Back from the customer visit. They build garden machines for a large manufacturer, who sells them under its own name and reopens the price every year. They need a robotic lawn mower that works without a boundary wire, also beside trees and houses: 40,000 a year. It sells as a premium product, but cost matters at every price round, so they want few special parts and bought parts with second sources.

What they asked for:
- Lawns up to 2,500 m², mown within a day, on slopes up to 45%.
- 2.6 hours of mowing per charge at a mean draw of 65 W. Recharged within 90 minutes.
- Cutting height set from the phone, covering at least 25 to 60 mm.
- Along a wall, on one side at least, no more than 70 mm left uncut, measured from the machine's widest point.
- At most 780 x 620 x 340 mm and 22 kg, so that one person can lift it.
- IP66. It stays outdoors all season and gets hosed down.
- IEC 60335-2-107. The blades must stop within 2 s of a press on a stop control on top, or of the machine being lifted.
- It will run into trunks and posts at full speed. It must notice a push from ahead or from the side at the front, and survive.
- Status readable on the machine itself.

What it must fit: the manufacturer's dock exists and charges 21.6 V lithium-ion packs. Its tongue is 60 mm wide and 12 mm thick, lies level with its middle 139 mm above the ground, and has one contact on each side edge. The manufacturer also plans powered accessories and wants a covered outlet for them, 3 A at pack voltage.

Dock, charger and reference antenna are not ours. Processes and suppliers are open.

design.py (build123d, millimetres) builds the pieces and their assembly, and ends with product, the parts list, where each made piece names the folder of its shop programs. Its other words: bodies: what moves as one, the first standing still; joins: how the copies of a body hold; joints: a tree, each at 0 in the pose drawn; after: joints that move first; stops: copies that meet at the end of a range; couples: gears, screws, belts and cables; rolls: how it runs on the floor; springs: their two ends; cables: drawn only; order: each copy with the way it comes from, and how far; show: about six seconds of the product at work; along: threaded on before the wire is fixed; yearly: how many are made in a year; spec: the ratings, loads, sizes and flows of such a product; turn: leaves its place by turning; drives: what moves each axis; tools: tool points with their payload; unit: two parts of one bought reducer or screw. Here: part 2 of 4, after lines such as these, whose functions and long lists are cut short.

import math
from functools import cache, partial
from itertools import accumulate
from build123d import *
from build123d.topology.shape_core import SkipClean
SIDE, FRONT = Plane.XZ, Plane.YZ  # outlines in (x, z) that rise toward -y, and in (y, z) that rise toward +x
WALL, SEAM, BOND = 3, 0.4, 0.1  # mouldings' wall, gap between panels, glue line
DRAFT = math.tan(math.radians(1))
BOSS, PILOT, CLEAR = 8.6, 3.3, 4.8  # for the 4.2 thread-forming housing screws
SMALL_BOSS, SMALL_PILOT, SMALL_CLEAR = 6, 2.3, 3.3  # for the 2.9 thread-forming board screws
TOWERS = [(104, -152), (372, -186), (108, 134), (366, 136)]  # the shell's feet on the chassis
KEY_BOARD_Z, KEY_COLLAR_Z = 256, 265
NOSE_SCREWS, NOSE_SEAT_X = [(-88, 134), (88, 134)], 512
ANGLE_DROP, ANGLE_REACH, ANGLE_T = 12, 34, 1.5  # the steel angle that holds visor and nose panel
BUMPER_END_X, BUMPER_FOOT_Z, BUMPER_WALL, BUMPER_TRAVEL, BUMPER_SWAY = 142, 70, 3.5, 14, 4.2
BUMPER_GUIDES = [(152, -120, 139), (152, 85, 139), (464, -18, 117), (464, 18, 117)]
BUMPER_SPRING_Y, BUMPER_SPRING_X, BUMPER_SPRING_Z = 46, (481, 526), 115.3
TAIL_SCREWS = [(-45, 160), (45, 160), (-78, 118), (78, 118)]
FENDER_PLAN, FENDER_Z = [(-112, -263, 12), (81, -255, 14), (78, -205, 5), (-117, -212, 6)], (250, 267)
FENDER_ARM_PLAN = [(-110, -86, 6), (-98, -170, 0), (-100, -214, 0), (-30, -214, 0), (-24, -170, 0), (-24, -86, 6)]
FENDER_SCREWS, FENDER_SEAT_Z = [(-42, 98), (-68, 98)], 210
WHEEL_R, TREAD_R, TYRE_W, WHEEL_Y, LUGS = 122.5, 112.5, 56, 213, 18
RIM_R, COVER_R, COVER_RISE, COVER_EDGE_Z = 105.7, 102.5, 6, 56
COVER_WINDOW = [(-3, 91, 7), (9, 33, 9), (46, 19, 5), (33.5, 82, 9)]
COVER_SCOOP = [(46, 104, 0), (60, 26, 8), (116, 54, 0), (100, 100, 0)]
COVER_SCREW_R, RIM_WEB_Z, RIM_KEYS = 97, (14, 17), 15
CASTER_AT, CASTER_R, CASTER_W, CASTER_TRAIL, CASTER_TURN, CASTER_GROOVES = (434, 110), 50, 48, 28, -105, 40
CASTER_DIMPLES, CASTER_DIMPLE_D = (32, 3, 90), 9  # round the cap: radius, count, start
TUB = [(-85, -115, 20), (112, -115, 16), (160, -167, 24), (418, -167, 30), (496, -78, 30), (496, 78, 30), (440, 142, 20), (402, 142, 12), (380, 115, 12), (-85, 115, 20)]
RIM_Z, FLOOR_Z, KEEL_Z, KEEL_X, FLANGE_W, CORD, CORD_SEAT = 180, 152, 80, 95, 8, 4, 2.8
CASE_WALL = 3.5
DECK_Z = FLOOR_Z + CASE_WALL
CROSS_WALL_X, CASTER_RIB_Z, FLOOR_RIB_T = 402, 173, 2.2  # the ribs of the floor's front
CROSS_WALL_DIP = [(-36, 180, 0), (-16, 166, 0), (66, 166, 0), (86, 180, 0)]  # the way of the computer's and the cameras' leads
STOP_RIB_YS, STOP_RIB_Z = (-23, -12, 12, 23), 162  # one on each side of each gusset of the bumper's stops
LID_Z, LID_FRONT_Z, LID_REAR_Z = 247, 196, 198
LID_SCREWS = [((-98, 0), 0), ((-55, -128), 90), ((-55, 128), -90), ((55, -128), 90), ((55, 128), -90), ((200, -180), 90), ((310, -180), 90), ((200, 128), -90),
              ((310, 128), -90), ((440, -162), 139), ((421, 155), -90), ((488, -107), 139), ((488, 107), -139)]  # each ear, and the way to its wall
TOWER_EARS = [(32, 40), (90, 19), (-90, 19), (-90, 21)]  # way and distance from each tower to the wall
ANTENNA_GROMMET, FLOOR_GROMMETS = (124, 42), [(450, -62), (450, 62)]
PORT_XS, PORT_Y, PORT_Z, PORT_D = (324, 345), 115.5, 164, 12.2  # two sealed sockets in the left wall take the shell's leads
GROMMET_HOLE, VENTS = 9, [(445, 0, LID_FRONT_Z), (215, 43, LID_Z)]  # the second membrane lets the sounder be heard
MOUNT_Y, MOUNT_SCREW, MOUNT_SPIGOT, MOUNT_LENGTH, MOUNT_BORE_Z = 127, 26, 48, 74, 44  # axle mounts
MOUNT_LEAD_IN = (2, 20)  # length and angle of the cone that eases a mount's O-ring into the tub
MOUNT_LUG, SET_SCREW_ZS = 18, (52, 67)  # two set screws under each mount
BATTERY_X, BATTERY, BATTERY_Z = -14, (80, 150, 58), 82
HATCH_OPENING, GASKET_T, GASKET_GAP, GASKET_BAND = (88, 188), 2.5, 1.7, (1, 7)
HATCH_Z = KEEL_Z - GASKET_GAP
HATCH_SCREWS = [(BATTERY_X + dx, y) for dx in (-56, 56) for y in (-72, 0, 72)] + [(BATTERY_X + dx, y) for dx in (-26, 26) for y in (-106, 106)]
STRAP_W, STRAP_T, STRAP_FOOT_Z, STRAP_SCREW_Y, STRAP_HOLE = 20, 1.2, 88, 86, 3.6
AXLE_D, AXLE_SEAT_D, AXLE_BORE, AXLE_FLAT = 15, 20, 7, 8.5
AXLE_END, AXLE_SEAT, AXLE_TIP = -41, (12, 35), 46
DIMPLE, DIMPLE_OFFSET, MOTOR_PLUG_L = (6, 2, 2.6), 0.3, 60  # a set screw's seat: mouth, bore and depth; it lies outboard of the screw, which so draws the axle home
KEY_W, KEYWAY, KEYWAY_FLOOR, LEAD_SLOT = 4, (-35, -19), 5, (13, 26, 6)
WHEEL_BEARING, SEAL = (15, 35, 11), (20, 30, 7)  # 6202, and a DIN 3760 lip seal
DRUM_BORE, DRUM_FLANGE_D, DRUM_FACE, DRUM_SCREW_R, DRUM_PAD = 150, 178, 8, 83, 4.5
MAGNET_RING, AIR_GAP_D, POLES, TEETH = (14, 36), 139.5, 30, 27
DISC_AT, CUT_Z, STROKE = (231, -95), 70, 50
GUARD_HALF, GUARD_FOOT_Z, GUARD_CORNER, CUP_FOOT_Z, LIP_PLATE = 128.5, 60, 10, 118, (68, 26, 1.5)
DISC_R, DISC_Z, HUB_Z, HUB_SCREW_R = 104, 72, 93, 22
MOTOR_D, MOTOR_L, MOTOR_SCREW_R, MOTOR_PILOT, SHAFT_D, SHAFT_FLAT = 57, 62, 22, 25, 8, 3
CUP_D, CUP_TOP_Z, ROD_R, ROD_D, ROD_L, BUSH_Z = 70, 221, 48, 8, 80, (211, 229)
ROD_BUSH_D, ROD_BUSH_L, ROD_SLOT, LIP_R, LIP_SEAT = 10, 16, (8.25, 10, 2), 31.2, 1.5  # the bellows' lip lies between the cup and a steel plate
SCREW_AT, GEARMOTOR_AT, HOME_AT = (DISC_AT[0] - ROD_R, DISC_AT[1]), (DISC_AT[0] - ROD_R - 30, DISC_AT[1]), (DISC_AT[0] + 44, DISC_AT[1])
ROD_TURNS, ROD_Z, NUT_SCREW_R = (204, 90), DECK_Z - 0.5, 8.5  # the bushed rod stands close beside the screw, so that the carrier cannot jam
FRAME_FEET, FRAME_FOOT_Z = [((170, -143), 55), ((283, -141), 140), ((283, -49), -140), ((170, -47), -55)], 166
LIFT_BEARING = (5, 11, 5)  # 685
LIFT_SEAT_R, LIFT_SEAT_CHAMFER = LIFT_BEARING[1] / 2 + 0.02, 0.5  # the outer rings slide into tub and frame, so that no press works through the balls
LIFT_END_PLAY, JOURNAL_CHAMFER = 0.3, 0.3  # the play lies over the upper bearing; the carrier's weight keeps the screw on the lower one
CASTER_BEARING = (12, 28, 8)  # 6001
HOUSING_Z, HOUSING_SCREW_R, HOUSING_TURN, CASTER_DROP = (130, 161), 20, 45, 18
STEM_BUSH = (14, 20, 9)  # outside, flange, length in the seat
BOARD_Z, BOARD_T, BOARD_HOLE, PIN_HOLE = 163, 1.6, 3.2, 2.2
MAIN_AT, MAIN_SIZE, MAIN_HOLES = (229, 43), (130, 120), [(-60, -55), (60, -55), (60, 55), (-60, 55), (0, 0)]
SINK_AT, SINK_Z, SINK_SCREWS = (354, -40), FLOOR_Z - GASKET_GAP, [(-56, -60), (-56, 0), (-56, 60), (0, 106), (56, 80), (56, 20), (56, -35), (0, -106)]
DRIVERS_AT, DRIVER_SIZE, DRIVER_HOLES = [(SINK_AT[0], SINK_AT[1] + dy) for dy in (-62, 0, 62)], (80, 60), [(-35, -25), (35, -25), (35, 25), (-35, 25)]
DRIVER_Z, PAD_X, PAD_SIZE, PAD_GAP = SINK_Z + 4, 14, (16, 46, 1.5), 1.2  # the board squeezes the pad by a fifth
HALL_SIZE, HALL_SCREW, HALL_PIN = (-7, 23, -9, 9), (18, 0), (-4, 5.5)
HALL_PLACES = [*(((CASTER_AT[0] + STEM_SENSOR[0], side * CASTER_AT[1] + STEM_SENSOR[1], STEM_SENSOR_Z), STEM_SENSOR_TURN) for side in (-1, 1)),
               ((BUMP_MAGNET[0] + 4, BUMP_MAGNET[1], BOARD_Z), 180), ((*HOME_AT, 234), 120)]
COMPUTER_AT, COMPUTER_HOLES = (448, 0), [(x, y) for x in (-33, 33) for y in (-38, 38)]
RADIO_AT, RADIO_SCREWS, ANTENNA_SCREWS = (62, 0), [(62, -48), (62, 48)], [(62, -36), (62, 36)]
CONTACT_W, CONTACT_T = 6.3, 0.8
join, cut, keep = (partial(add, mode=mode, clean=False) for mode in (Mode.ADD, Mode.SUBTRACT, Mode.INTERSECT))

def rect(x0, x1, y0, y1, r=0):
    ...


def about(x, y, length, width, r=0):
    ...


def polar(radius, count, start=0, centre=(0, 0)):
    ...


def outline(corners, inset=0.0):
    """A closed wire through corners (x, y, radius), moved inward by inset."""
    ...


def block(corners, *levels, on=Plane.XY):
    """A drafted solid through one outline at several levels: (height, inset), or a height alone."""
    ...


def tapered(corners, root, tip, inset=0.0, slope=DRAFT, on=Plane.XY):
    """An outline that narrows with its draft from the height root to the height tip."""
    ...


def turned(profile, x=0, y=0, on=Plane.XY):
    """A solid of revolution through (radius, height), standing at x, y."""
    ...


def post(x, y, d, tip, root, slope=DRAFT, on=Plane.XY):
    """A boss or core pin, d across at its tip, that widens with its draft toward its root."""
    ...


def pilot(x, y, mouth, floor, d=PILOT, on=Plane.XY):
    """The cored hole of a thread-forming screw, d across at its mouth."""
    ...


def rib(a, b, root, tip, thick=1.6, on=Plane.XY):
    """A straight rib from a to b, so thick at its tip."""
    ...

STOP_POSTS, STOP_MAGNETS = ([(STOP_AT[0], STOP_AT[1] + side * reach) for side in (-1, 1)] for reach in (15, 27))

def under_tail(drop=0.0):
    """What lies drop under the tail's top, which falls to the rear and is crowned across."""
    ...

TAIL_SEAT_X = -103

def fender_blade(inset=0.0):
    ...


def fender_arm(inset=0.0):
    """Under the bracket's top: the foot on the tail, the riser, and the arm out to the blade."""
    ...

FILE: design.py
@cache
def make_right_fender():
    with BuildPart() as fender:
        join(fender_arm() & tapered(FENDER_ARM_PLAN, 180, 270))
        gusset = block([(-164, 205, 0), (-170, 205, 0), (-205, 251, 0), (-205, 257, 0), (-167, 245, 0)], -130, 0, on=FRONT)
        cut(fender_arm(4) - [rib((x, -160), (x, -208), 260, 200, 1.4) & gusset for x in (-85, -42)])
        join(block(FENDER_PLAN, FENDER_Z[0] + 3, FENDER_Z[0] + 7.5) & tapered(FENDER_ARM_PLAN, 180, 270))
        cut(block(rect(-130, 0, -180, -160), 150, 260) & under_tail(-0.2))
        join(fender_blade())
        cut(fender_blade(WALL))
        # screw cups, under the handle
        join([post(x, -y, 13, FENDER_SEAT_Z, 240) & under_tail(-3) for x, y in FENDER_SCREWS])
        cut([post(x, -y, 8.6, FENDER_SEAT_Z + WALL, 245) for x, y in FENDER_SCREWS] + [post(x, -y, CLEAR, FENDER_SEAT_Z + 4, FENDER_SEAT_Z - 1) for x, y in FENDER_SCREWS])
    return fender.part


@cache
def make_left_fender():
    with BuildPart() as fender:
        join(make_right_fender())
        mirror(about=Plane.XZ, mode=Mode.REPLACE)
    return fender.part


# ---------------------------------------------------------------- drive wheel


def rim_envelope():
    """The barrel's outside, which the tyre is moulded round; its keys carry the torque."""
    barrel = turned([(0, 4), (RIM_R - 0.2, 4), (RIM_R, RIM_WEB_Z[1]), (RIM_R - 0.4, TYRE_W - 4), (0, TYRE_W - 4)])
    return barrel + [rib(a, b, RIM_WEB_Z[1], TYRE_W - 8, 2) for a, b in zip(polar(RIM_R - 2, RIM_KEYS, 180 / RIM_KEYS), polar(RIM_R + 0.8, RIM_KEYS, 180 / RIM_KEYS))]


@cache
def make_tyre():
    mid = TYRE_W / 2
    lug = [(TREAD_R - 3, -10, 0), (TREAD_R + 2, -3.8, 5), (WHEEL_R + 0.5, -2, 0), (WHEEL_R + 0.5, 2, 0), (TREAD_R + 2, 3.8, 5), (TREAD_R - 3, 10, 0)]
    with BuildPart() as tyre:
        with PolarLocations(0, LUGS):
            join(block(lug, mid, (0, 0.4)))
        with PolarLocations(0, LUGS, 180 / LUGS):
            join(block(lug, mid, (TYRE_W, 0.4)))
        keep(turned([(100, 0.3), (TREAD_R + 1, 0.3), (WHEEL_R, 6), (WHEEL_R, TYRE_W - 6), (TREAD_R + 1, TYRE_W - 0.3), (100, TYRE_W - 0.3)]))
        with BuildSketch(Plane.XZ) as band:
            Polygon((COVER_R + 0.3, 0), (TREAD_R - 0.6, 0), (TREAD_R, mid), (TREAD_R - 0.6, TYRE_W), (COVER_R + 0.3, TYRE_W), align=None)
            fillet([v for v in band.vertices() if v.X > RIM_R and abs(v.Y - mid) > 1], 1.5)
        revolve(axis=Axis.Z)
        cut(rim_envelope())
    return tyre.part


COVER_SPHERE = (COVER_R ** 2 + COVER_RISE ** 2) / (2 * COVER_RISE)
COVER_SCREWS = polar(COVER_SCREW_R, 5, 10)


def dome_z(r, drop=0.0):
    return COVER_EDGE_Z + COVER_RISE - COVER_SPHERE + math.sqrt((COVER_SPHERE - drop) ** 2 - r * r)


def cover_dome(drop=0.0, radius=COVER_R + 10, draft=0.0, foot=0.0):
    """What lies drop under the wheel cover's dome."""
    height = partial(dome_z, drop=drop)
    arc = Edge.make_three_point_arc(*((r, 0, height(r)) for r in (0, radius / 2, radius)))
    sides = Wire.make_polygon([(radius, 0, height(radius)), (radius + draft * (height(radius) - foot), 0, foot), (0, 0, foot), (0, 0, height(0))], close=False)
    return Solid.revolve(Face(Wire([arc, *sides.edges()])), 360, Axis.Z)


COVER_SEAT_Z = 42


@cache
def make_wheel_cover():
    with BuildPart() as cover:
        join(cover_dome(0, COVER_R - 0.7, DRAFT, COVER_EDGE_Z - 8))
        cut(cover_dome(WALL, COVER_R - 3, DRAFT) - [post(x, y, BOSS - 1.6, COVER_SEAT_Z, 60) for x, y in COVER_SCREWS])
        join([post(x, y, BOSS - 1.6, COVER_SEAT_Z, 48) for x, y in COVER_SCREWS])
        cut([pilot(x, y, COVER_SEAT_Z, 52.5, SMALL_PILOT) for x, y in COVER_SCREWS])
        with PolarLocations(0, 5):
            cut(block(COVER_WINDOW, (52, 1.6), (63, -1.2)))
            cut(block(COVER_SCOOP, (52, 5), (63, -6)) - cover_dome(1.2, 160))
    return cover.part


@cache
def make_wheel_inlay():
    """The glossy dish that shows in the cover's five windows."""
    with BuildPart() as inlay:
        join(cover_dome(WALL, 91.5))
        cut([cover_dome(WALL + 1.6), post(0, 0, 62, 0, 70, 0)])
    return inlay.part


# ---------------------------------------------------------------- caster wheel, along its axle from its middle

CASTER_CORE_R, CASTER_SEAT, CAP_R, CAP_HOOK_W, CAP_CATCH = 43.5, (-15, 13), 25, 6, 13.9


def hook_sectors(width):
    return [Rot(0, 0, turn) * block(rect(10, 40, -width / 2, width / 2), 0, 30) for turn in (30, 150, 270)]


def caster_core_form():
    half = CASTER_W / 2
    return turned([(0, 2 - half), (CASTER_CORE_R - 3, 2 - half), (CASTER_CORE_R - 0.4, -15), (CASTER_CORE_R, 0), (CASTER_CORE_R - 0.4, 15),
                   (CASTER_CORE_R - 3.5, half - 2.5), (CAP_R + 3, half), (0, half)])


@cache
def make_caster_tread():
    half = CASTER_W / 2 - 2.5
    with BuildPart() as tread:
        with BuildSketch(Plane.XZ):
            with BuildLine():
                Polyline((CASTER_CORE_R - 2, half), (30, half), (30, -half), (CASTER_CORE_R - 2, -half))
                Spline((CASTER_CORE_R - 2, -half), (CASTER_R - 2.4, -16), (CASTER_R, 0), (CASTER_R - 2.4, 16), (CASTER_CORE_R - 2, half))
            make_face()
        revolve(axis=Axis.Z)
        cut(caster_core_form())
        with PolarLocations(0, CASTER_GROOVES, 180 / CASTER_GROOVES):
            cut(block([(CASTER_R - 1.2, -0.6, 0), (CASTER_R + 1, -1.1, 0), (CASTER_R + 1, 1.1, 0), (CASTER_R - 1.2, 0.6, 0)], -half, half))
    return tread.part


@cache
def make_caster_core():
    half, (inner, outer) = CASTER_W / 2, CASTER_SEAT
    with BuildPart() as core:
        join(caster_core_form())
        cut([post(x, y, CASTER_DIMPLE_D, half - 2, half + 1) for x, y in polar(*CASTER_DIMPLES)])
        # the hollow toward the arm, the hub with two seats for 6001 bearings, and six ribs
        r = CASTER_BEARING[1] / 2
        hollow = turned([(r + 3, -half), (CASTER_CORE_R - 4.4, -half), (CASTER_CORE_R - 4.9, 15), (CASTER_CORE_R - 6.5, half - 5), (CAP_R + 2.8, half - 3.2),
                         (CAP_R + 2.6, outer + 1), (r + 3.6, outer + 1)])
        cut(hollow - [rib(a, b, half, inner, 1.6) for a, b in zip(polar(r + 2, 6), polar(40, 6))])
        grip, mouth = r - 0.13, r - 0.06  # 0.2 tight, with half a degree of draft
        cut(turned([(0, -half), (r + 4, -half), (r + 4, inner), (r + 0.5, inner), (mouth, inner + 0.5), (grip, inner + 8), (r - 1.4, inner + 8), (r - 1.2, outer - 8),
                    (grip, outer - 8), (mouth, outer - 0.5), (r + 0.4, outer + 4), (CAP_R, outer + 4), (CAP_R + 0.2, half + 1), (0, half + 1)]))
        cut([turned([(CAP_R - 3, outer), (CAP_R, outer), (CAP_R, outer + 4), (CAP_R - 0.5, outer + 5), (CAP_R - 3, outer + 5)]) & sector
             for sector in hook_sectors(CAP_HOOK_W + 1)])
    return core.part


@cache
def make_caster_cap():
    half, seat, r = CASTER_W / 2, CASTER_SEAT[1] + 4, CAP_R - 0.25
    with BuildPart() as cap:
        join(turned([(0, half - 2), (r, half - 2), (r - 0.1, half), (0, half)]))
        # three feet, and three hooks that catch under the core's floor
        join([post(x, y, 2.4, seat, half - 1) for x, y in polar(CAP_R - 4, 3, 90)])
        hook = [(r - 1.6, half - 2), (r, half - 2), (r + 0.1, CAP_CATCH), (r + 0.75, CAP_CATCH), (r + 0.75, CAP_CATCH - 0.5), (r - 0.3, CAP_CATCH - 3), (r - 1.2, CAP_CATCH - 3)]
        join([turned(hook) & sector for sector in hook_sectors(CAP_HOOK_W)])
        cut([turned([(r - 0.5, half + 0.1), (r - 0.2, half - 0.5), (r + 0.2, half - 0.5), (r + 0.5, half + 0.1)]) for r in (15, 21)])
    return cap.part


# ---------------------------------------------------------------- chassis


def ear(at, way, reach, radius):
    """The plan of a lug round a screw, which runs reach toward its wall."""
    spot = Pos(*at) * Rot(0, 0, way)
    corners = [(-radius, -radius, radius - 0.3), (reach, -radius - 2, 0), (reach, radius + 2, 0), (-radius, radius, radius - 0.3)]
    return [((spot * Pos(x, y)).position.X, (spot * Pos(x, y)).position.Y, r) for x, y, r in corners]


def toward(at, way, reach):
    return at[0] + reach * math.cos(math.radians(way)), at[1] + reach * math.sin(math.radians(way))


RODS, NUT_SCREWS = [toward(DISC_AT, turn, ROD_R) for turn in ROD_TURNS], polar(NUT_SCREW_R, 2, 45, SCREW_AT)
SLOT_TURN = sum(ROD_TURNS) / 2 - 180  # the second rod's slot points at the first


def hall_place(k):
    return Pos(*HALL_PLACES[k][0]) * Rot(0, 0, HALL_PLACES[k][1])


def hall_screw(k):
    return tuple((hall_place(k) * Pos(*HALL_SCREW)).position)


def hall_seat(k, root):
    """The screw boss and the shouldered pin that carry a Hall sensor board, and the screw's hole."""
    (sx, sy, z), (px, py, _) = hall_screw(k), (hall_place(k) * Pos(*HALL_PIN)).position
    return [post(sx, sy, SMALL_BOSS, z, root), post(px, py, 3.8, z, root), post(px, py, 1.9, z + 2, z - 1)], pilot(sx, sy, z, z - 8.5, SMALL_PILOT)


def caster_place(side):
    return Pos(CASTER_AT[0], side * CASTER_AT[1])


def caster_screws(side):
    return polar(HOUSING_SCREW_R, 3, HOUSING_TURN, (CASTER_AT[0], side * CASTER_AT[1]))


def tub_form(inset=0.0):
    step = [(KEEL_X - 3 - inset, 60, 0), (600, 60, 0), (600, FLOOR_Z + inset, 0), (KEEL_X - inset, FLOOR_Z + inset, 5 + inset)]
    return tapered(TUB, RIM_Z + inset, KEEL_Z + inset, inset * (1 - 1.5 * DRAFT), 1.5 * DRAFT) - block(step, -200, 200, on=SIDE)


MOUNT_SCREWS = [(x, y) for x in (-MOUNT_SCREW, MOUNT_SCREW) for y in (-MOUNT_SCREW, MOUNT_SCREW)]
NOSE_ANGLES = [(NOSE_SEAT_X - ANGLE_REACH, y, z + ANGLE_DROP) for y, z in NOSE_SCREWS]
BOARD_SCREWS = [(x + dx, y + dy) for (x, y), holes in ((MAIN_AT, MAIN_HOLES), (COMPUTER_AT, COMPUTER_HOLES)) for dx, dy in holes]
DRIVER_SCREWS = [(x + dx, y + dy) for x, y in DRIVERS_AT for dx, dy in DRIVER_HOLES]
SINK_BOSSES = [(SINK_AT[0] + dx, SINK_AT[1] + dy) for dx, dy in SINK_SCREWS]
SOCKET_TOP_Z = BUSH_Z[0] - STROKE
SCREW_BEARING_Z = (DECK_Z + 0.5, BUSH_Z[1] - LIFT_END_PLAY)
DOME_TOP_Z = 188.5


def hatch_opening(x, y, grow=0.0):
    """The battery's opening; the heat sink's is the same."""
    return about(x, y, HATCH_OPENING[0] + 2 * grow, HATCH_OPENING[1] + 2 * grow, 5 + grow)


def caster_dome(side, grow=0.0):
    return post(CASTER_AT[0], side * CASTER_AT[1], STEM_BUSH[1] + 1 + 2 * grow, DOME_TOP_Z + grow, FLOOR_Z + (1 if grow else -1))


def caster_ribs():
    """Each caster's dome is tied to its three screws, to the front wall and to a cross wall, so that a knock leaves the floor on the heat sink's gasket."""
    deep = partial(rib, root=FLOOR_Z + 1, tip=CASTER_RIB_Z, thick=FLOOR_RIB_T)
    ribs = [deep((CROSS_WALL_X, -170), (CROSS_WALL_X, 145)) - block(CROSS_WALL_DIP, CROSS_WALL_X - 5, CROSS_WALL_X + 5, on=FRONT)]
    for side in (-1, 1):
        stem, (_, rear, right) = (CASTER_AT[0], side * CASTER_AT[1]), caster_screws(side)
        ribs += [deep((CROSS_WALL_X, rear[1]), (495, rear[1])), deep(stem, toward(stem, HOUSING_TURN, 90)), deep(stem, right)]
    by_wall = caster_screws(-1)[2]
    return [solid & tub_form(1) for solid in (*ribs, deep(by_wall, toward(by_wall, -41, 10)))]


def guide_cores(grow=0.0):
    """The long guide posts are cored from inside the tub."""
    return [post(x, y, 4 + 2 * grow, z + 16 - grow, DECK_Z + 1, DRAFT * 0.6) for x, y, z in BUMPER_GUIDES if z + 16 < FLOOR_Z]

@cache
def make_tub():
    """One moulding that carries every unit."""
    with BuildPart() as tub:
        join(tub_form())
        # rim with the seal's channel, ears for the lid and for the shell's towers
        join(block(TUB, (RIM_Z - 5.5, 0.1 - FLANGE_W), (RIM_Z, -FLANGE_W)))
        join([block(ear(at, way, 7, 6.5), RIM_Z - WALL, RIM_Z) for at, way in LID_SCREWS] + [post(*at, BOSS, RIM_Z - 14, RIM_Z - 1) for at, _ in LID_SCREWS])
        join([block(ear(at, way, reach - 5, 8), RIM_Z - WALL, RIM_Z) for at, (way, reach) in zip(TOWERS, TOWER_EARS)])
        join([rib(toward(at, way + 90, s), toward(toward(at, way + 90, s), way, reach + 1.5), RIM_Z - 1, RIM_Z - 22) for at, (way, reach) in zip(TOWERS, TOWER_EARS)
              for s in (-6.4, 6.4)])
        cut(block(TUB, (RIM_Z - CORD_SEAT, -5.5), (RIM_Z + 1, -5.7)) - block(TUB, (RIM_Z - 4, -0.2), (RIM_Z + 2, -0.1)))
        # pads for the sockets and the axle mounts, bosses for the tail
        join(tapered(rect(PORT_XS[0] - 8.8, PORT_XS[1] + 9, PORT_Z - 9.5, RIM_Z - 4), -113, -PORT_Y, on=SIDE))
        for side in (-1, 1):
            face, root = -side * MOUNT_Y, -side * 111.5
            join([post(0, WHEEL_R, MOUNT_SPIGOT + 6, face, root, on=SIDE)] + [post(x, WHEEL_R + z, 11.5, face, root, on=SIDE) for x, z in MOUNT_SCREWS])
            join([rib((x * 0.7, WHEEL_R + z * 0.7), (x * 0.9, WHEEL_R + z * 0.9), root, face + side, 2, SIDE) for x, z in MOUNT_SCREWS])
            join([rib((x, WHEEL_R + MOUNT_SCREW), (x, RIM_Z - 3), root, face + 5 * side, 2, SIDE) for x in (-MOUNT_SCREW, 0, MOUNT_SCREW)])
        join([post(y, z, BOSS, TAIL_SEAT_X, TUB[0][0] + 3, on=FRONT) for y, z in TAIL_SCREWS])
        cut(tub_form(CASE_WALL))
        # inside: ribs beside the axles, bosses for hatch, boards, lift and casters
        inside = [rib((x, side * 112.5), (x, side * 97), KEEL_Z + 1, 170, 1.4) & tub_form(1) for x in (-40, 40, 72) for side in (-1, 1)]
        inside += [rib((305, -164), (305, 112), FLOOR_Z + 1, DECK_Z + 4.5), *caster_ribs()]
        inside += [rib((x, -26), (x, 112), FLOOR_Z + 1, DECK_Z + 3.5) for x in (120, 200, 260)] + [rib((120, y), (305, y), FLOOR_Z + 1, DECK_Z + 3.5) for y in (-26, 70)]
        inside += [rib((CROSS_WALL_X, y), (495, y), FLOOR_Z + 1, STOP_RIB_Z, FLOOR_RIB_T) & tub_form(1) for y in STOP_RIB_YS]
        inside += [post(x, y, BOSS, FLOOR_Z + 10.5, FLOOR_Z + 1) for x, y in SINK_BOSSES]
        inside += [post(x, y, BOSS, KEEL_Z + 12.5, KEEL_Z + 1) for x, y in HATCH_SCREWS]
        inside += [post(x, y, SMALL_BOSS, BOARD_Z, FLOOR_Z + 1) for x, y in BOARD_SCREWS]
        inside += [post(*at, BOSS, FRAME_FOOT_Z, FLOOR_Z + 1) for at, _ in FRAME_FEET]
        inside += [post(x, y, ROD_D + 5, SOCKET_TOP_Z, FLOOR_Z + 1) for x, y in RODS] + [post(*SCREW_AT, 16, SCREW_BEARING_Z[0] + 5, FLOOR_Z + 1)]
        inside += [caster_dome(side, 2.5) for side in (-1, 1)] + [post(x, y, BOSS, FLOOR_Z + 13.5, FLOOR_Z + 1) for side in (-1, 1) for x, y in caster_screws(side)]
        inside += [post(x, y, BOSS, z + 15, FLOOR_Z + 1) for x, y, z in NOSE_ANGLES]
        seats = [hall_seat(k, FLOOR_Z + 1) for k in range(3)]
        join(inside + [solid for posts, _ in seats for solid in posts])
        # underneath: the bellows' collar with its bead, guides and spring pockets of the bumper, seats for the nose
        r, foot = CUP_D / 2 + 4.5, FLOOR_Z - 10
        under = [turned([(0, foot), (r, foot), (r + 0.25, foot + 0.5), (r + 0.25, foot + 1.2), (r + 0.02, foot + 1.6), (r + 0.2, FLOOR_Z + 1), (0, FLOOR_Z + 1)], *DISC_AT)]
        under += [post(x, y, BOSS, z - BUMPER_WALL - 0.3, FLOOR_Z + 1, DRAFT * 0.6) for x, y, z in BUMPER_GUIDES]
        under += [rib((x, y - 8.5), (x, y + 8.5), FLOOR_Z + 1, z + 0.1, 1.8) for x, y, z in BUMPER_GUIDES[:2]]
        x, y, z = BUMPER_GUIDES[3]  # a cross wall and two gussets take the knock at the end of the bumper's travel
        gusset = block([(x - 42, FLOOR_Z + 2, 0), (x - 42, FLOOR_Z - 3, 0), (x - 14, z + 1, 0), (x, z + 1, 0), (x, FLOOR_Z + 2, 0)], -100, 100, on=SIDE)
        under += [rib((x, -y - 13), (x, y + 13), FLOOR_Z + 1, z + 0.1, 1.8)] + [rib((x - 41, at), (x - 2.5, at), FLOOR_Z + 1, z, 2.2) & gusset for at in (-y, y)]
        for y in (-BUMPER_SPRING_Y, BUMPER_SPRING_Y):
            x = BUMPER_SPRING_X[0] - 1.1
            under += [rib((x, y - 8), (x, y + 8), FLOOR_Z + 1, 109, 2), rib((x - 12, y), (x, y), FLOOR_Z + 1, 118)]
            under += [rib((x, y + dy), (x + 7, y + dy), FLOOR_Z + 1, 110, 1.4) for dy in (-6.7, 6.7)]
        under += [post(x, y, BOSS, z, FLOOR_Z + 1) for x, y, z in NOSE_ANGLES]
        join(under)
        # openings and holes
        cut([tapered(hatch_opening(*at), z + 4, z - 1) for at, z in (((BATTERY_X, 0), KEEL_Z), (SINK_AT, FLOOR_Z))])
        r = CUP_D / 2  # a land in the collar steadies the motor cup, far below its bush
        cut([turned([(0, foot - 1), (r, foot - 1), (r + 0.04, foot + 3), (r + 1.5, foot + 5), (r + 1.7, DECK_Z + 1), (0, DECK_Z + 1)], *DISC_AT), caster_dome(-1), caster_dome(1)])
        holes = [pilot(*at, RIM_Z, RIM_Z - 11.5) for at, _ in LID_SCREWS] + [post(x, y, CLEAR, RIM_Z - 4, RIM_Z + 1) for x, y in TOWERS]
        holes += [pilot(x, y, FLOOR_Z, FLOOR_Z + 9.1) for x, y in SINK_BOSSES]
        holes += [pilot(x, y, KEEL_Z, KEEL_Z + 10) for x, y in HATCH_SCREWS] + [pilot(x, y, BOARD_Z, DECK_Z - 1, SMALL_PILOT) for x, y in BOARD_SCREWS]
        holes += [pilot(*at, FRAME_FOOT_Z, DECK_Z) for at, _ in FRAME_FEET] + [post(x, y, ROD_D - 0.07, ROD_Z, SOCKET_TOP_Z + 1, 0) for x, y in RODS]
        seat, mouth = SCREW_BEARING_Z[0], SCREW_BEARING_Z[0] + LIFT_BEARING[2]
        holes += [turned([(0, DECK_Z - 0.5), (4.4, DECK_Z - 0.5), (4.4, seat), (LIFT_SEAT_R, seat), (LIFT_SEAT_R, mouth - LIFT_SEAT_CHAMFER),
                          (LIFT_SEAT_R + LIFT_SEAT_CHAMFER + 1, mouth + 1), (0, mouth + 1)], *SCREW_AT)]
        holes += [pilot(x, y, FLOOR_Z, FLOOR_Z + 11) for side in (-1, 1) for x, y in caster_screws(side)] + [hole for _, hole in seats]
        holes += [pilot(x, y, z - BUMPER_WALL - 0.3, z + 13) for x, y, z in BUMPER_GUIDES] + guide_cores() + [pilot(x, y, z, z + 12.5) for x, y, z in NOSE_ANGLES]
        holes += [post(x, PORT_Z, PORT_D, -110, -PORT_Y - 1, DRAFT * 0.6, SIDE) for x in PORT_XS] + [post(x, y, GROMMET_HOLE, FLOOR_Z - 1, DECK_Z + 1, 0) for x, y in FLOOR_GROMMETS]
        holes += [pilot(y, z, TAIL_SEAT_X, TUB[0][0] + 0.5, on=FRONT) for y, z in TAIL_SCREWS]
        lead_in, flare = MOUNT_LEAD_IN[0], math.tan(math.radians(MOUNT_LEAD_IN[1]))
        for side in (-1, 1):
            holes += [post(0, WHEEL_R, MOUNT_SPIGOT - 0.2, -side * 108, -side * (MOUNT_Y + 1), DRAFT * 0.6, SIDE)]
            holes += [post(0, WHEEL_R, MOUNT_SPIGOT, -side * (MOUNT_Y - lead_in), -side * (MOUNT_Y + 1), flare, SIDE)]
            holes += [post(x, WHEEL_R + z, 6, -side * (MOUNT_Y - 13), -side * (MOUNT_Y + 1), 0, SIDE) for x, z in MOUNT_SCREWS]
        cut(holes)
    return tub.part


def lid_form(inset=0.0):
    profile = [(-120, 150, 0), (520, 150, 0), (520, LID_FRONT_Z, 0), (385, LID_FRONT_Z, 12), (300, LID_Z, 16), (6, LID_Z, 8), (-12, LID_REAR_Z, 4), (-120, LID_REAR_Z, 0)]
    return tapered(TUB, RIM_Z - inset + (0 if inset else 1), LID_Z + 5, inset, 1.5 * DRAFT) & block(profile, (-200, inset), (200, inset), on=SIDE)


FENDER_POSTS = [(x, side * y) for side in (-1, 1) for x, y in FENDER_SCREWS]
RADIO_Z, ANTENNA_Z = LID_Z - 12, LID_Z


@cache
def make_lid():
    """Closes the tub on its cord seal."""
    with BuildPart() as lid:
        join(lid_form())
        join(block(TUB, (RIM_Z, -FLANGE_W), (RIM_Z + WALL, -FLANGE_W)))
        join([block(ear(at, way, 7, 6.5), RIM_Z, RIM_Z + WALL) for at, way in LID_SCREWS])
        cut(lid_form(CASE_WALL))
        join([rib((x, -112), (x, 112), LID_Z - 1, LID_Z - 11) for x in (18, 106)] + [rib((x, -26), (x, 112), LID_Z - 1, LID_Z - 13) for x in (140, 170, 200, 230, 260, 290)])
        join([rib((106, y), (290, y), LID_Z - 1, LID_Z - 13) for y in (-26, 26, 60, 92)] + [rib((18, y), (106, y), LID_Z - 1, LID_Z - 11) for y in (-90, -65, 65, 92)])
        join([post(x, y, BOSS, FENDER_SEAT_Z, LID_REAR_Z - 1) for x, y in FENDER_POSTS])
        join([post(x, y, SMALL_BOSS, RADIO_Z, LID_Z - 1) for x, y in RADIO_SCREWS] + [post(x, y, SMALL_BOSS, ANTENNA_Z - 10.5, LID_Z - 1) for x, y in ANTENNA_SCREWS])
        join([post(x, y, 3.2, KEY_BOARD_Z - BOARD_T - 0.4, LID_Z - 1) for x, y in STOP_POSTS])  # they back the key board under a blow on the stop key
        holes = [post(*at, CLEAR, RIM_Z + 4, RIM_Z - 1) for at, _ in LID_SCREWS] + [pilot(x, y, FENDER_SEAT_Z, LID_REAR_Z) for x, y in FENDER_POSTS]
        holes += [pilot(x, y, RADIO_Z, LID_Z - 2.5, SMALL_PILOT) for x, y in RADIO_SCREWS] + [pilot(x, y, ANTENNA_Z, ANTENNA_Z - 8.5, SMALL_PILOT) for x, y in ANTENNA_SCREWS]
        holes += [post(x, y, GROMMET_HOLE, z + 1, z - 4, 0) for x, y, z in [*VENTS, (*ANTENNA_GROMMET, LID_Z)]]
        cut(holes)
    return lid.part


def make_cord_seal():
    """Closed-cell sponge, soft enough for the lid's ears."""
    path = Pos(0, 0, RIM_Z - CORD_SEAT + CORD / 2) * outline(TUB, -2.8)
    with BuildPart() as cord:
        with BuildSketch(Plane(path @ 0, z_dir=path % 0)):
            Circle(CORD / 2)
        sweep(path=path)
    return cord.part


def make_grommet():
    """The outer face of the wall is z = 0."""
    r = GROMMET_HOLE / 2
    with BuildPart() as grommet:
        join(turned([(2, 1.5), (r + 1.5, 1.5), (r + 2, 0), (r + 0.3, 0), (r + 0.3, -CASE_WALL), (r + 1, -CASE_WALL), (r - 0.5, -CASE_WALL - 2), (2, -CASE_WALL - 2)]))
    return grommet.part


def make_vent():
    r = GROMMET_HOLE / 2
    with BuildPart() as vent:
        join(turned([(0, 5), (7, 5), (8, 3), (8, 0), (r, 0), (r, -CASE_WALL), (r + 0.4, -CASE_WALL), (r - 0.5, -6), (3.3, -6), (3.3, 2), (0, 2)]))
    return vent.part


def make_port():
    """A sealed socket; the wall's outer face is z = 0."""
    r, wall = PORT_D / 2, 4.6
    with BuildPart() as port:
        join(turned([(0, 3), (4, 3), (4, 11), (6, 11), (6, 3), (8.5, 3), (8.5, 0), (r, 0), (r, -wall), (r + 0.4, -wall), (r - 0.5, -wall - 3), (r - 0.5, -11), (0, -11)]))
    return port.part


PORT_PLUG_REACH = 24  # to the axis of its boot, and from there to the boot's end


def make_port_plug():
    """Angled, its boot along +y; it lies as its socket does."""
    with BuildPart() as plug:
        join(turned([(0, 4), (3.95, 4), (3.95, 11), (6, 11), (6, 4), (7.5, 4), (7.5, 15), (6.5, 15), (6.5, PORT_PLUG_REACH + 6.5), (0, PORT_PLUG_REACH + 6.5)]))
        join(post(0, PORT_PLUG_REACH, 12, 0, -PORT_PLUG_REACH, 0, SIDE))
    return plug.part


@cache
def make_hatch():
    """Carries the battery, and closes the keel from below."""
    with BuildPart() as hatch:
        join(block(about(BATTERY_X, 0, 126, 224, 12), HATCH_Z - WALL, HATCH_Z))
        join([post(x, y, 8, KEEL_Z, HATCH_Z - 1) for x, y in HATCH_SCREWS])
        join([rib((BATTERY_X + dx, -74), (BATTERY_X + dx, 74), HATCH_Z - 1, BATTERY_Z) for dx in (-30, -10, 10, 30)])
        join(tapered(about(BATTERY_X, 0, *BATTERY[:2], 3), HATCH_Z - 1, STRAP_FOOT_Z - 1, -2.3) - tapered(about(BATTERY_X, 0, *BATTERY[:2], 3), STRAP_FOOT_Z, HATCH_Z - 2, -0.5))
        join([post(BATTERY_X, y, SMALL_BOSS, STRAP_FOOT_Z, HATCH_Z - 1) for y in (-STRAP_SCREW_Y, STRAP_SCREW_Y)])
        cut([post(x, y, CLEAR, HATCH_Z - 4, KEEL_Z + 1) for x, y in HATCH_SCREWS] + [pilot(BATTERY_X, y, STRAP_FOOT_Z, HATCH_Z, SMALL_PILOT)
            for y in (-STRAP_SCREW_Y, STRAP_SCREW_Y)])
    return hatch.part


def make_hatch_gasket():
    """Closed-cell EPDM sponge, squeezed by a third."""
    with BuildPart() as gasket:
        with BuildSketch():
            for grow, mode in zip(GASKET_BAND[::-1], (Mode.ADD, Mode.SUBTRACT)):
                RectangleRounded(HATCH_OPENING[0] + 2 * grow, HATCH_OPENING[1] + 2 * grow, 5 + grow, mode=mode)
        extrude(amount=GASKET_T)
    return gasket.part


SINK_WALL, FIN_PITCH, FIN_H, SINK_TAP = 3, 11, 20, 5.5


@cache
def sink_casting():
    """The heat sink before its holes are drilled; it stands round its own middle."""
    under, boards = SINK_Z - SINK_WALL, [y - SINK_AT[1] for _, y in DRIVERS_AT]
    ears = [ear((x, y), 180 if x > 0 else -math.copysign(90, y), 8, 6) for x, y in SINK_SCREWS if x >= 0]
    plate = [tapered(plan, SINK_Z, under, 0, 2 * DRAFT) for plan in (rect(-62, 51.5, -101.5, 101.5, 12), *ears)]
    fins = [tapered(about(0, k * FIN_PITCH, 58, 3.6, 1.7), under + 1, under - FIN_H, 0, 2.2 * DRAFT) for k in range(-8, 9)]
    pads = [about(PAD_X, y, *PAD_SIZE[:2], 0.5) for y in boards]
    pedestals = [tapered(pad, SINK_Z - 1, DRIVER_Z - 0.6, -2.2, 3 * DRAFT) - tapered(pad, DRIVER_Z, DRIVER_Z - PAD_GAP, -0.4, 3 * DRAFT) for pad in pads]
    bosses = [post(x, y + dy, 6.2, tip, SINK_Z - 1, 3 * DRAFT) for y in boards for x, dy in DRIVER_HOLES for tip in (DRIVER_Z, DRIVER_Z - 11)]
    bosses += [post(x, y, 8, FLOOR_Z, SINK_Z - 1, 3 * DRAFT) for x, y in SINK_SCREWS]
    return plate[0] + [*plate[1:], *fins, *pedestals, *bosses] - [post(x, y, CLEAR, under - 1, FLOOR_Z + 1, 3 * DRAFT) for x, y in SINK_SCREWS]


SINK_HOLES = [(x - SINK_AT[0], y - SINK_AT[1]) for x, y in DRIVER_SCREWS]


@cache
def make_heat_sink():
    """Closes the floor under the three motor drivers, and leads their heat out."""
    with BuildPart() as sink:
        join(sink_casting())
        with Locations(Pos(0, 0, DRIVER_Z)), Locations(*SINK_HOLES):
            Hole(1.5, SINK_TAP)  # M3
            Hole(1.25, SINK_TAP + 2)
    return sink.part


def make_thermal_pad():
    with BuildPart() as pad:
        Box(*PAD_SIZE, align=(Align.CENTER, Align.CENTER, Align.MAX))
    return pad.part


def make_battery():
    with BuildPart() as battery:
        Box(*BATTERY, align=(Align.CENTER, Align.CENTER, Align.MIN))
        fillet(battery.edges(), 4)
        with Locations((26, 45, BATTERY[2] + 3)):
            Box(16, 24, 10)  # its keyed socket, for power and thermistor
    return battery.part


def bent_strip(line, radius, thickness, width):
    """Sheet of that width along y, bent along a line of (x, z) on its middle."""
    with BuildPart() as strip:
        with BuildSketch(Plane.XZ):
            with BuildLine():
                FilletPolyline(*line, radius=radius + thickness / 2)
            trace(line_width=thickness)
        extrude(amount=width / 2, both=True)
    return strip.part


BATTERY_PAD = (STRAP_W, 120, 3)  # the strap squeezes it by a third
STRAP_RISE, STRAP_LEG, STRAP_END = BATTERY_Z + BATTERY[2] + BATTERY_PAD[2] * 2 / 3 - STRAP_FOOT_Z, BATTERY[1] / 2 + 1.6, STRAP_SCREW_Y + 6


def make_battery_pad():
    with BuildPart() as pad:
        Box(*BATTERY_PAD, align=(Align.CENTER, Align.CENTER, Align.MIN))
    return pad.part


def make_strap():
    """Along x, its feet on z = 0."""
    low, high = STRAP_T / 2, STRAP_RISE + STRAP_T / 2
    with BuildPart() as strap:
        join(bent_strip([(-STRAP_END, low), (-STRAP_LEG, low), (-STRAP_LEG, high), (STRAP_LEG, high), (STRAP_LEG, low), (STRAP_END, low)], STRAP_T, STRAP_T, STRAP_W))
        with Locations((-STRAP_SCREW_Y, 0), (STRAP_SCREW_Y, 0)):
            Hole(STRAP_HOLE / 2)
    return strap.part


ANGLE_W, ANGLE_END = 16, 7


def make_angle():
    """Its top on z = 0, its upright face on x = 0."""
    mid = ANGLE_T / 2
    with BuildPart() as angle:
        join(bent_strip([(-ANGLE_REACH - ANGLE_END, -mid), (-mid, -mid), (-mid, -ANGLE_DROP - ANGLE_END)], ANGLE_T, ANGLE_T, ANGLE_W))
        with Locations((-ANGLE_REACH, 0)):
            Hole(CLEAR / 2)
        with Locations(Plane.YZ * Pos(0, -ANGLE_DROP)):
            Hole(CLEAR / 2)
    return angle.part


CONTACT_TAIL, CONTACT_TAB, CONTACT_LEGS, CONTACT_BENDS, CONTACT_R = 12, 12, (9, 23, 7), (64, 60), 2.4


def make_contact():
    """A leaf that presses on one side of the dock's tongue; its other end is a 6.3 tab of DIN 46244. Its screw at the origin, its seat on z = 0."""
    mid = -CONTACT_T / 2
    line = [(-CONTACT_TAIL, mid - CONTACT_TAB), (-CONTACT_TAIL, mid), (CONTACT_LEGS[0], mid)]
    for length, way in zip(CONTACT_LEGS[1:], accumulate(CONTACT_BENDS)):
        line.append(toward(line[-1], way, length))
    with BuildPart() as contact:
        join(bent_strip(line, CONTACT_R, CONTACT_T, CONTACT_W))
        with Locations((0, 0)):
            Hole(SMALL_CLEAR / 2)
    return contact.part


RECEPTACLE_L, RECEPTACLE_GRIP = 18, 8


def make_receptacle():
    """Its own spring grips the contact's tab; its mouth on z = 0."""
    with BuildPart() as receptacle:
        join(block(about(0, 0, 4.4, 9, 1.2), 0, -RECEPTACLE_L))
        cut(block(about(0, 0, CONTACT_T - 0.04, CONTACT_W), 1, -RECEPTACLE_GRIP))
    return receptacle.part


# ---------------------------------------------------------------- hub motor

COVER_BOLTS, RIM_BOLTS = polar(DRUM_SCREW_R, 6), polar(DRUM_SCREW_R, 6, 30)
INNER_BEARING_Z, SLEEVE_Z = AXLE_SEAT[0] - WHEEL_BEARING[2], MOUNT_Y + MOUNT_LENGTH - WHEEL_Y
DIMPLE_ZS = [MOUNT_Y + z - WHEEL_Y + DIMPLE_OFFSET for z in SET_SCREW_ZS]
SEAL_Z, YOKE_R = INNER_BEARING_Z - SEAL[2] - 0.5, 44
DRUM_STOCK, SEAT_R, PILOT_TOP, SEAL_CHAMFER = 0.6, WHEEL_BEARING[1] / 2 - 0.007, MAGNET_RING[0] - 0.5, 2.1
DRUM_RING, SLEEVE_RING = (149.5, 1.5), (20, 1.5)  # O-rings: bore and cord


def make_axle():
    r, seat, (mouth, bore, depth) = AXLE_D / 2, AXLE_SEAT_D / 2, DIMPLE
    with BuildPart() as axle:
        with BuildSketch(Plane.XZ):
            Polygon((0, AXLE_END), (r - 1, AXLE_END), (r, AXLE_END + 1), (r, AXLE_SEAT[0]), (seat, AXLE_SEAT[0]), (seat, AXLE_SEAT[1] - 0.5), (seat - 0.5, AXLE_SEAT[1]),
                    (r, AXLE_SEAT[1]), (r, AXLE_TIP - 0.5), (r - 0.5, AXLE_TIP), (0, AXLE_TIP), align=None)
        revolve(axis=Axis.Z)
        cut(turned([(0, AXLE_END), (AXLE_BORE / 2, AXLE_END), (AXLE_BORE / 2, LEAD_SLOT[1]), (0, LEAD_SLOT[1] + AXLE_BORE / 2 / math.tan(math.radians(70)))]))
        with Locations((AXLE_FLAT, 0, sum(AXLE_SEAT) / 2)):
            Box(5, 20, 30, align=(Align.MIN, Align.CENTER, Align.CENTER), mode=Mode.SUBTRACT)
        for floor, (start, end), width in ((KEYWAY_FLOOR, KEYWAY, KEY_W), (0, LEAD_SLOT[:2], LEAD_SLOT[2])):
            with BuildSketch(Plane.YZ.offset(floor)):
                with Locations((0, (start + end) / 2)):
                    SlotOverall(end - start, width, rotation=90)
            extrude(amount=12, mode=Mode.SUBTRACT)
        with Locations(SIDE.offset(r)), Locations(*[(0, z) for z in DIMPLE_ZS]):
            CounterSinkHole(bore / 2, mouth / 2, depth, 90)
    return axle.part


def make_motor_plug():
    """Both halves, mated; the motor's half is potted into the axle's end, at z = 0, and passes the mount's bore."""
    spigot, end = AXLE_BORE / 2 - 0.05, -MOTOR_PLUG_L
    with BuildPart() as plug:
        join(turned([(0, 6), (spigot, 6), (spigot, 0), (6.5, 0), (6.5, end / 2 + 0.5), (6, end / 2), (6.5, end / 2 - 0.5), (6.5, end + 14), (4, end), (0, end)]))
    return plug.part


def make_key():
    with BuildPart() as key:
        with BuildSketch(Plane.YZ):
            SlotOverall(KEYWAY[1] - KEYWAY[0], KEY_W, rotation=90)
        extrude(amount=KEY_W)
    return key.part


SLEEVE_L, SLEEVE_BORE, SLEEVE_FLANGE = INNER_BEARING_Z - SLEEVE_Z, AXLE_D + 0.1, (12, 1.15, 2.05)  # the flange's radius and faces


def make_seal_sleeve():
    """The lip seal's track; its flange squeezes an O-ring against the mount's nose."""
    r, bore, (flange, low, high) = SEAL[0] / 2, SLEEVE_BORE / 2, SLEEVE_FLANGE
    with BuildPart() as sleeve:
        with BuildSketch(Plane.XZ):
            Polygon((bore, 0), (r, 0), (r, low), (flange, low), (flange, high), (r, high), (r, SLEEVE_L - 0.6), (r - 0.6, SLEEVE_L), (bore + 0.4, SLEEVE_L),
                    (bore, SLEEVE_L - 0.4), align=None)
        revolve(axis=Axis.Z)
    return sleeve.part


def make_lip_seal():
    """Its back on z = 0; it is fitted with its lip toward the wet side."""
    bore, outside, width = SEAL
    with BuildPart() as seal:
        join(turned([(outside / 2, 0), (outside / 2, width), (outside / 2 - 1.5, width), (outside / 2 - 1.5, 1.5), (bore / 2 + 2, 1.5), (bore / 2 + 1.5, width - 1),
                     (bore / 2, width - 2), (bore / 2 + 1, 0)]))
    return seal.part


def make_stator():
    low, high = MAGNET_RING[0] + 1, MAGNET_RING[1] - 1
    with BuildPart() as stator:
        join(turned([(0, LEAD_SLOT[1] + 1), (15, LEAD_SLOT[1] + 1), (15, 29), (YOKE_R, 29), (YOKE_R, low), (50, low), (50, high), (YOKE_R, high),
                     (YOKE_R, AXLE_SEAT[1] - 1), (0, AXLE_SEAT[1] - 1)]))
        with BuildSketch(Plane.XY.offset(low)):
            with PolarLocations(59, TEETH):
                Rectangle(20, 5)
            with PolarLocations(68.5, TEETH):
                Rectangle(3, 13.5)
            Circle(AIR_GAP_D / 2 - 0.3, mode=Mode.INTERSECT)
        extrude(amount=high - low)
        with Locations((0, 0, (low + high) / 2)), PolarLocations(58.5, TEETH):
            Box(14, 11, high - low + 9)  # coils
        cut(d_bore(AXLE_SEAT_D - 0.07, AXLE_FLAT, *AXLE_SEAT))
    return stator.part


def make_magnet_ring():
    with BuildPart() as ring:
        with BuildSketch(Plane.XY.offset(MAGNET_RING[0])):
            Circle(DRUM_BORE / 2 - 0.03)
            Circle(AIR_GAP_D / 2 + 0.3, mode=Mode.SUBTRACT)
            with PolarLocations(AIR_GAP_D / 2 + 1, POLES):
                Rectangle(3, 1.2, mode=Mode.SUBTRACT)
        extrude(amount=MAGNET_RING[1] - MAGNET_RING[0])
    return ring.part


def d_bore(d, flat, low, high):
    return post(0, 0, d, low, high, 0) & block(rect(-d, flat, -d, d), low, high)


def drum_profile(stock=0.0):
    """The drum's section; with stock, as cast."""
    r, seat, face, flange = DRUM_BORE / 2, SEAT_R, DRUM_FACE - stock, RIM_WEB_Z[0]
    bore = [(r - stock, face), (r - 1.6, MAGNET_RING[1] + 0.5)] if stock else [(r + SEAL_CHAMFER, face), (r, face + SEAL_CHAMFER), (r, MAGNET_RING[1]),
        (r - 1.6, MAGNET_RING[1]), (r - 1.6, MAGNET_RING[1] + 0.5)]
    pocket = [(seat - stock, AXLE_SEAT[1] + 0.5), (seat - 2 * stock, AXLE_TIP - stock), (14.6, AXLE_TIP - stock)] if stock else [(seat + 0.5, AXLE_SEAT[1] + 0.5),
        (seat, AXLE_SEAT[1] + 1), (seat, AXLE_TIP), (14.6, AXLE_TIP)]
    return [(DRUM_FLANGE_D / 2, face), *bore, (r - 2, 40), (r - 4, 42), (23, 42), (21.6, 40.6), (21.3, AXLE_SEAT[1] + 0.5), *pocket, (14.4, 47.5), (0, 47.5), (0, 50.5),
            (19.5, 50.5), (21, 49), (21.2, 46), (22.2, 45),
            (r - 2, 45), (r + 2, 41), (r + 3.5, flange), (DRUM_FLANGE_D / 2 - 0.3, flange)]


@cache
def make_drum():
    with BuildPart() as drum:
        with BuildSketch(Plane.XZ):
            Polygon(*drum_profile(), align=None)
        revolve(axis=Axis.Z)
        with Locations(*COVER_BOLTS, *RIM_BOLTS):
            Hole(2)  # M4
    return drum.part


def motor_cover_profile(stock=0.0):
    """The cover's section; with stock, as cast."""
    r, seat, seal, back, top = DRUM_BORE / 2 - 0.03, SEAT_R, SEAL[1] / 2, DRUM_FACE - DRUM_PAD, AXLE_SEAT[0] - 0.5
    if stock:
        pilot_ring = [(DRUM_FLANGE_D / 2, DRUM_FACE + stock), (r + stock + 0.2, DRUM_FACE + stock), (r + stock, PILOT_TOP)]
        bores = [(seat - stock, top), (seat - 2 * stock, INNER_BEARING_Z + stock), (seal - stock, INNER_BEARING_Z + stock), (seal - 2 * stock, SEAL_Z + stock),
                 (11.2, SEAL_Z + stock)]
    else:
        pilot_ring = [(DRUM_FLANGE_D / 2, DRUM_FACE), (r, DRUM_FACE), (r, PILOT_TOP - 0.5), (r - 0.5, PILOT_TOP)]
        bores = [(seat + 0.5, top), (seat, top - 0.5), (seat, INNER_BEARING_Z), (seal + 0.4, INNER_BEARING_Z), (seal, INNER_BEARING_Z - 0.4), (seal, SEAL_Z), (11.2, SEAL_Z)]
    return [*pilot_ring, (r - 3, PILOT_TOP), (r - 3.3, 7.5), (r - 4.3, 6.5), (22.3, 6.5), (21.3, 7.5), (21, top), *bores, (11, SEAL_Z - 3), (17, SEAL_Z - 3),
            (18, SEAL_Z - 2), (18.3, -2), (20.6, 0), (20.8, back - 1), (21.8, back),
            (DRUM_FLANGE_D / 2 - 0.2, back)]


def motor_cover_ribs():
    return [rib(a, b, DRUM_FACE - DRUM_PAD + 1, 0, 2) for a, b in zip(polar(20, 6, 30), polar(74, 6, 30))]


@cache
def make_motor_cover():
    with BuildPart() as cover:
        with BuildSketch(Plane.XZ):
            Polygon(*motor_cover_profile(), align=None)
        revolve(axis=Axis.Z)
        join(motor_cover_ribs())
        with Locations(*COVER_BOLTS):
            Hole(2.25)
    return cover.part

@cache
def make_rim():
    low, high = RIM_WEB_Z
    with BuildPart() as rim:
        join(rim_envelope())
        cut(turned([(0, 3), (RIM_R - 2.9, 3), (RIM_R - 3.2, low), (DRUM_BORE / 2 + 3.8, low), (DRUM_BORE / 2 + 3.8, high), (RIM_R - 3.5, high), (RIM_R - 2.9, TYRE_W - 3),
                    (0, TYRE_W - 3)]))
        join([rib(a, b, low + 1, 5, 1.5) for a, b in zip(polar(DRUM_FLANGE_D / 2 + 1.5, 15, 22), polar(RIM_R - 2, 15, 22))])
        join([rib(a, b, high - 1, 40, 1.3) for a, b in zip(polar(DRUM_FLANGE_D / 2, 15, 22), polar(RIM_R - 2, 15, 22))])
        join([post(x, y, 8, low + DRUM_PAD, low + 1) for x, y in RIM_BOLTS] + [post(x, y, 12, COVER_SEAT_Z, high - 1) for x, y in COVER_SCREWS])
        cut([post(x, y, 4.4, low - 1, low + 6) for x, y in RIM_BOLTS] + [post(x, y, 6.6, COVER_SEAT_Z - WALL, low - 1) for x, y in COVER_SCREWS])
        cut([post(x, y, SMALL_CLEAR, COVER_SEAT_Z + 1, COVER_SEAT_Z - 4) for x, y in COVER_SCREWS])
    return rim.part


O_RING, O_GROOVE = (44, 2.5), (-7, -3.6)
MOUNT_FLANGE, MOUNT_KEYWAY = 5, 9.3


def mount_body(stock=0.0):
    """The axle mount's trumpet, flange and ribs; with stock, as cast."""
    r, bore = MOUNT_SPIGOT / 2 - 0.2, AXLE_D / 2 + 0.02
    if stock:
        spigot, hub = [(r + stock, -10), (r + 2 * stock, -stock)], [(bore - stock, MOUNT_LENGTH), (bore - 2 * stock, MOUNT_BORE_Z + 15), (bore - stock, MOUNT_BORE_Z)]
    else:
        spigot = [(r - 0.8, -10), (r, -9.2), (r, O_GROOVE[0]), (O_RING[0] / 2, O_GROOVE[0]), (O_RING[0] / 2, O_GROOVE[1]), (r, O_GROOVE[1]), (r, 0)]
        hub = [(bore, MOUNT_LENGTH), (bore, MOUNT_BORE_Z)]
    trumpet = turned([(19.8, -10), *spigot, (r, MOUNT_FLANGE - 1), (22.6, MOUNT_FLANGE), (19, MOUNT_BORE_Z + 2), (17, MOUNT_BORE_Z + 4), (14, MOUNT_BORE_Z + 4),
                      (12.8, MOUNT_BORE_Z + 5.2), (11.5, MOUNT_LENGTH), *hub, (14.6, MOUNT_BORE_Z), (15.6, MOUNT_BORE_Z - 1)])
    flange = tapered(about(0, 0, 2 * MOUNT_SCREW + 16, 2 * MOUNT_SCREW + 16, 8), -stock, MOUNT_FLANGE, 0, 2 * DRAFT) - post(0, 0, 42, -2, 8, 0)
    web = rib((20, 0), (40, 0), MOUNT_FLANGE - 1, MOUNT_BORE_Z, 2.2) & turned([(0, 0), (34, 0), (19, MOUNT_BORE_Z - 2), (0, MOUNT_BORE_Z - 2)])
    lugs = [post(0, z, 11.6, MOUNT_LUG, 9, 2 * DRAFT, SIDE) for z in SET_SCREW_ZS]
    holes = [post(x, y, 5.6, MOUNT_FLANGE + 1, -2, 2 * DRAFT) for x, y in MOUNT_SCREWS] + [post(0, z, 3.8, 9.3, MOUNT_LUG + 1, 2 * DRAFT, SIDE) for z in SET_SCREW_ZS]
    return trumpet + [flange, *lugs, *(Rot(0, 0, turn) * web for turn in range(0, 360, 90))] - holes


@cache
def make_axle_mount():
    with BuildPart() as mount:
        join(mount_body())
        cut(block(rect(0, MOUNT_KEYWAY, -KEY_W / 2, KEY_W / 2), MOUNT_BORE_Z - 0.1, MOUNT_LENGTH + 1))
        cut([post(0, z, 6, MOUNT_LUG + 1, 0, 0, SIDE) for z in SET_SCREW_ZS])  # M6
    return mount.part


# ---------------------------------------------------------------- cutting deck and lift, round the disc's axis

MOTOR_Z, MOTOR_RING = CUP_FOOT_Z + WALL, (52, 1.5)  # an O-ring under the motor's face shuts the cup's floor
MOTOR_SCREWS, GUARD_SCREWS, HUB_SCREWS = polar(MOTOR_SCREW_R, 3), polar(MOTOR_SCREW_R, 3, 60), polar(HUB_SCREW_R, 3)
HUB_ENDS = (HUB_Z - 2.5, 112)
SHAFT_END_Z, PIVOT_Z = HUB_ENDS[0] + 0.5, CUT_Z + 1.1


@cache
def make_motor_cup():
    """Carries the blade motor up and down the two rods."""
    r, (low, high), flange = CUP_D / 2, BUSH_Z, CUP_TOP_Z - WALL
    rods, nut, home = [toward((0, 0), turn, ROD_R) for turn in ROD_TURNS], (-ROD_R, 0), (HOME_AT[0] - DISC_AT[0], 0)
    nut_screws, slot = [(x - DISC_AT[0], y - DISC_AT[1]) for x, y in NUT_SCREWS], Plane(Pos(*rods[1]) * Rot(0, 0, SLOT_TURN))
    plan = [(-ROD_R - 13, -30, 10), (-14, -42, 12), (20, -42, 12), (52, -12, 14), (52, 12, 14), (12, ROD_R + 10, 12), (-14, ROD_R + 10, 12), (-ROD_R - 13, 14, 8)]
    with BuildPart() as cup:
        join(turned([(0, CUP_FOOT_Z), (LIP_R, CUP_FOOT_Z), (LIP_R, CUP_FOOT_Z + LIP_SEAT), (r - 0.9, CUP_FOOT_Z + LIP_SEAT), (r, flange + 1), (0, flange + 1)]))
        join(block(plan, flange, CUP_TOP_Z))
        join([turned([(0, low), (7.4, low), (7.5, flange + 1), (7.4, high), (0, high)], x, y) for x, y in rods])
        join(rib(toward((0, 0), ROD_TURNS[0], r - 1), rods[0], flange + 1, low + 0.5, 2))
        join([post(x, y, SMALL_BOSS, low + 0.5, flange + 1) for x, y in nut_screws] + [post(*home, 12, high - 1, flange + 1)])
        cut(turned([(0, MOTOR_Z), (r - 5, MOTOR_Z), (r - 4, MOTOR_Z + 1), (r - 2.7, CUP_TOP_Z + 1), (0, CUP_TOP_Z + 1)]))
        cut([post(0, 0, MOTOR_PILOT + 0.2, MOTOR_Z + 1, CUP_FOOT_Z - 1, 0)] + [post(x, y, 4.5, MOTOR_Z + 1, CUP_FOOT_Z - 1, 0) for x, y in MOTOR_SCREWS + GUARD_SCREWS])
        groove, depth = MOTOR_RING[0] / 2 - 0.2, MOTOR_Z - 0.76 * MOTOR_RING[1]
        cut(turned([(groove, depth), (groove + 2, depth), (groove + 2.05, MOTOR_Z + 0.5), (groove - 0.05, MOTOR_Z + 0.5)]))
        # one rod guides in a bush that stands on a lip; the other runs in a slot, and keeps the cup from turning
        cut([post(*rods[0], ROD_BUSH_D, high - ROD_BUSH_L, high + 1, 0), post(*rods[0], ROD_D + 0.5, high - ROD_BUSH_L + 1, low - 1)])
        cut(block(about(0, 0, *ROD_SLOT), (low - 1, -0.2), flange, CUP_TOP_Z, (high + 1, -0.2), on=slot))
        cut([post(*nut, 10.4, flange - 1, CUP_TOP_Z + 1, 0), post(*home, 8.1, high - 4, high, 0), post(*home, 7.6, high - 6, flange - 1)])
        cut([pilot(x, y, CUP_TOP_Z, low, SMALL_PILOT) for x, y in nut_screws])
    return cup.part


def make_blade_motor():
    with BuildPart() as motor:
        join(turned([(SHAFT_D / 2 + 0.1, -2), (MOTOR_PILOT / 2, -2), (MOTOR_PILOT / 2, 0), (MOTOR_D / 2, 0), (MOTOR_D / 2, 10), (MOTOR_D / 2 - 1, 10),
                     (MOTOR_D / 2 - 1, MOTOR_L - 10), (MOTOR_D / 2, MOTOR_L - 10),
                     (MOTOR_D / 2, MOTOR_L - 2), (MOTOR_D / 2 - 2, MOTOR_L), (0, MOTOR_L), (0, MOTOR_L - 4), (SHAFT_D / 2 + 0.1, MOTOR_L - 4),
                     (SHAFT_D / 2 + 0.1, MOTOR_L - 12), (15.5, MOTOR_L - 12), (15.5, 12), (SHAFT_D / 2 + 0.1, 12)]))
        cut([post(x, y, 4, 9, -1, 0) for x, y in MOTOR_SCREWS + GUARD_SCREWS])
    return motor.part


def make_blade_rotor():
    end, collar = SHAFT_END_Z - MOTOR_Z, HUB_ENDS[1] - MOTOR_Z
    with BuildPart() as rotor:
        join(turned([(0, end + 10), (2, end + 10), (2, end), (SHAFT_D / 2, end), (SHAFT_D / 2, collar), (6, collar), (6, -3), (SHAFT_D / 2, -3), (SHAFT_D / 2, 12.2),
                     (15, 12.2), (15, MOTOR_L - 12.2),
                     (SHAFT_D / 2, MOTOR_L - 12.2), (SHAFT_D / 2, MOTOR_L - 5), (0, MOTOR_L - 5)]))
        cut(block(rect(SHAFT_FLAT, 9, -9, 9), end - 1, collar))
    return rotor.part


def make_lip_plate():
    """Clamps the bellows' lip under the motor's own screws, so that the guard comes off without opening the tub."""
    outside, bore, thick = LIP_PLATE
    with BuildPart() as plate:
        join(make_tube(outside, bore, thick))
        with Locations(*MOTOR_SCREWS, *GUARD_SCREWS):
            Hole(2.25)
    return plate.part
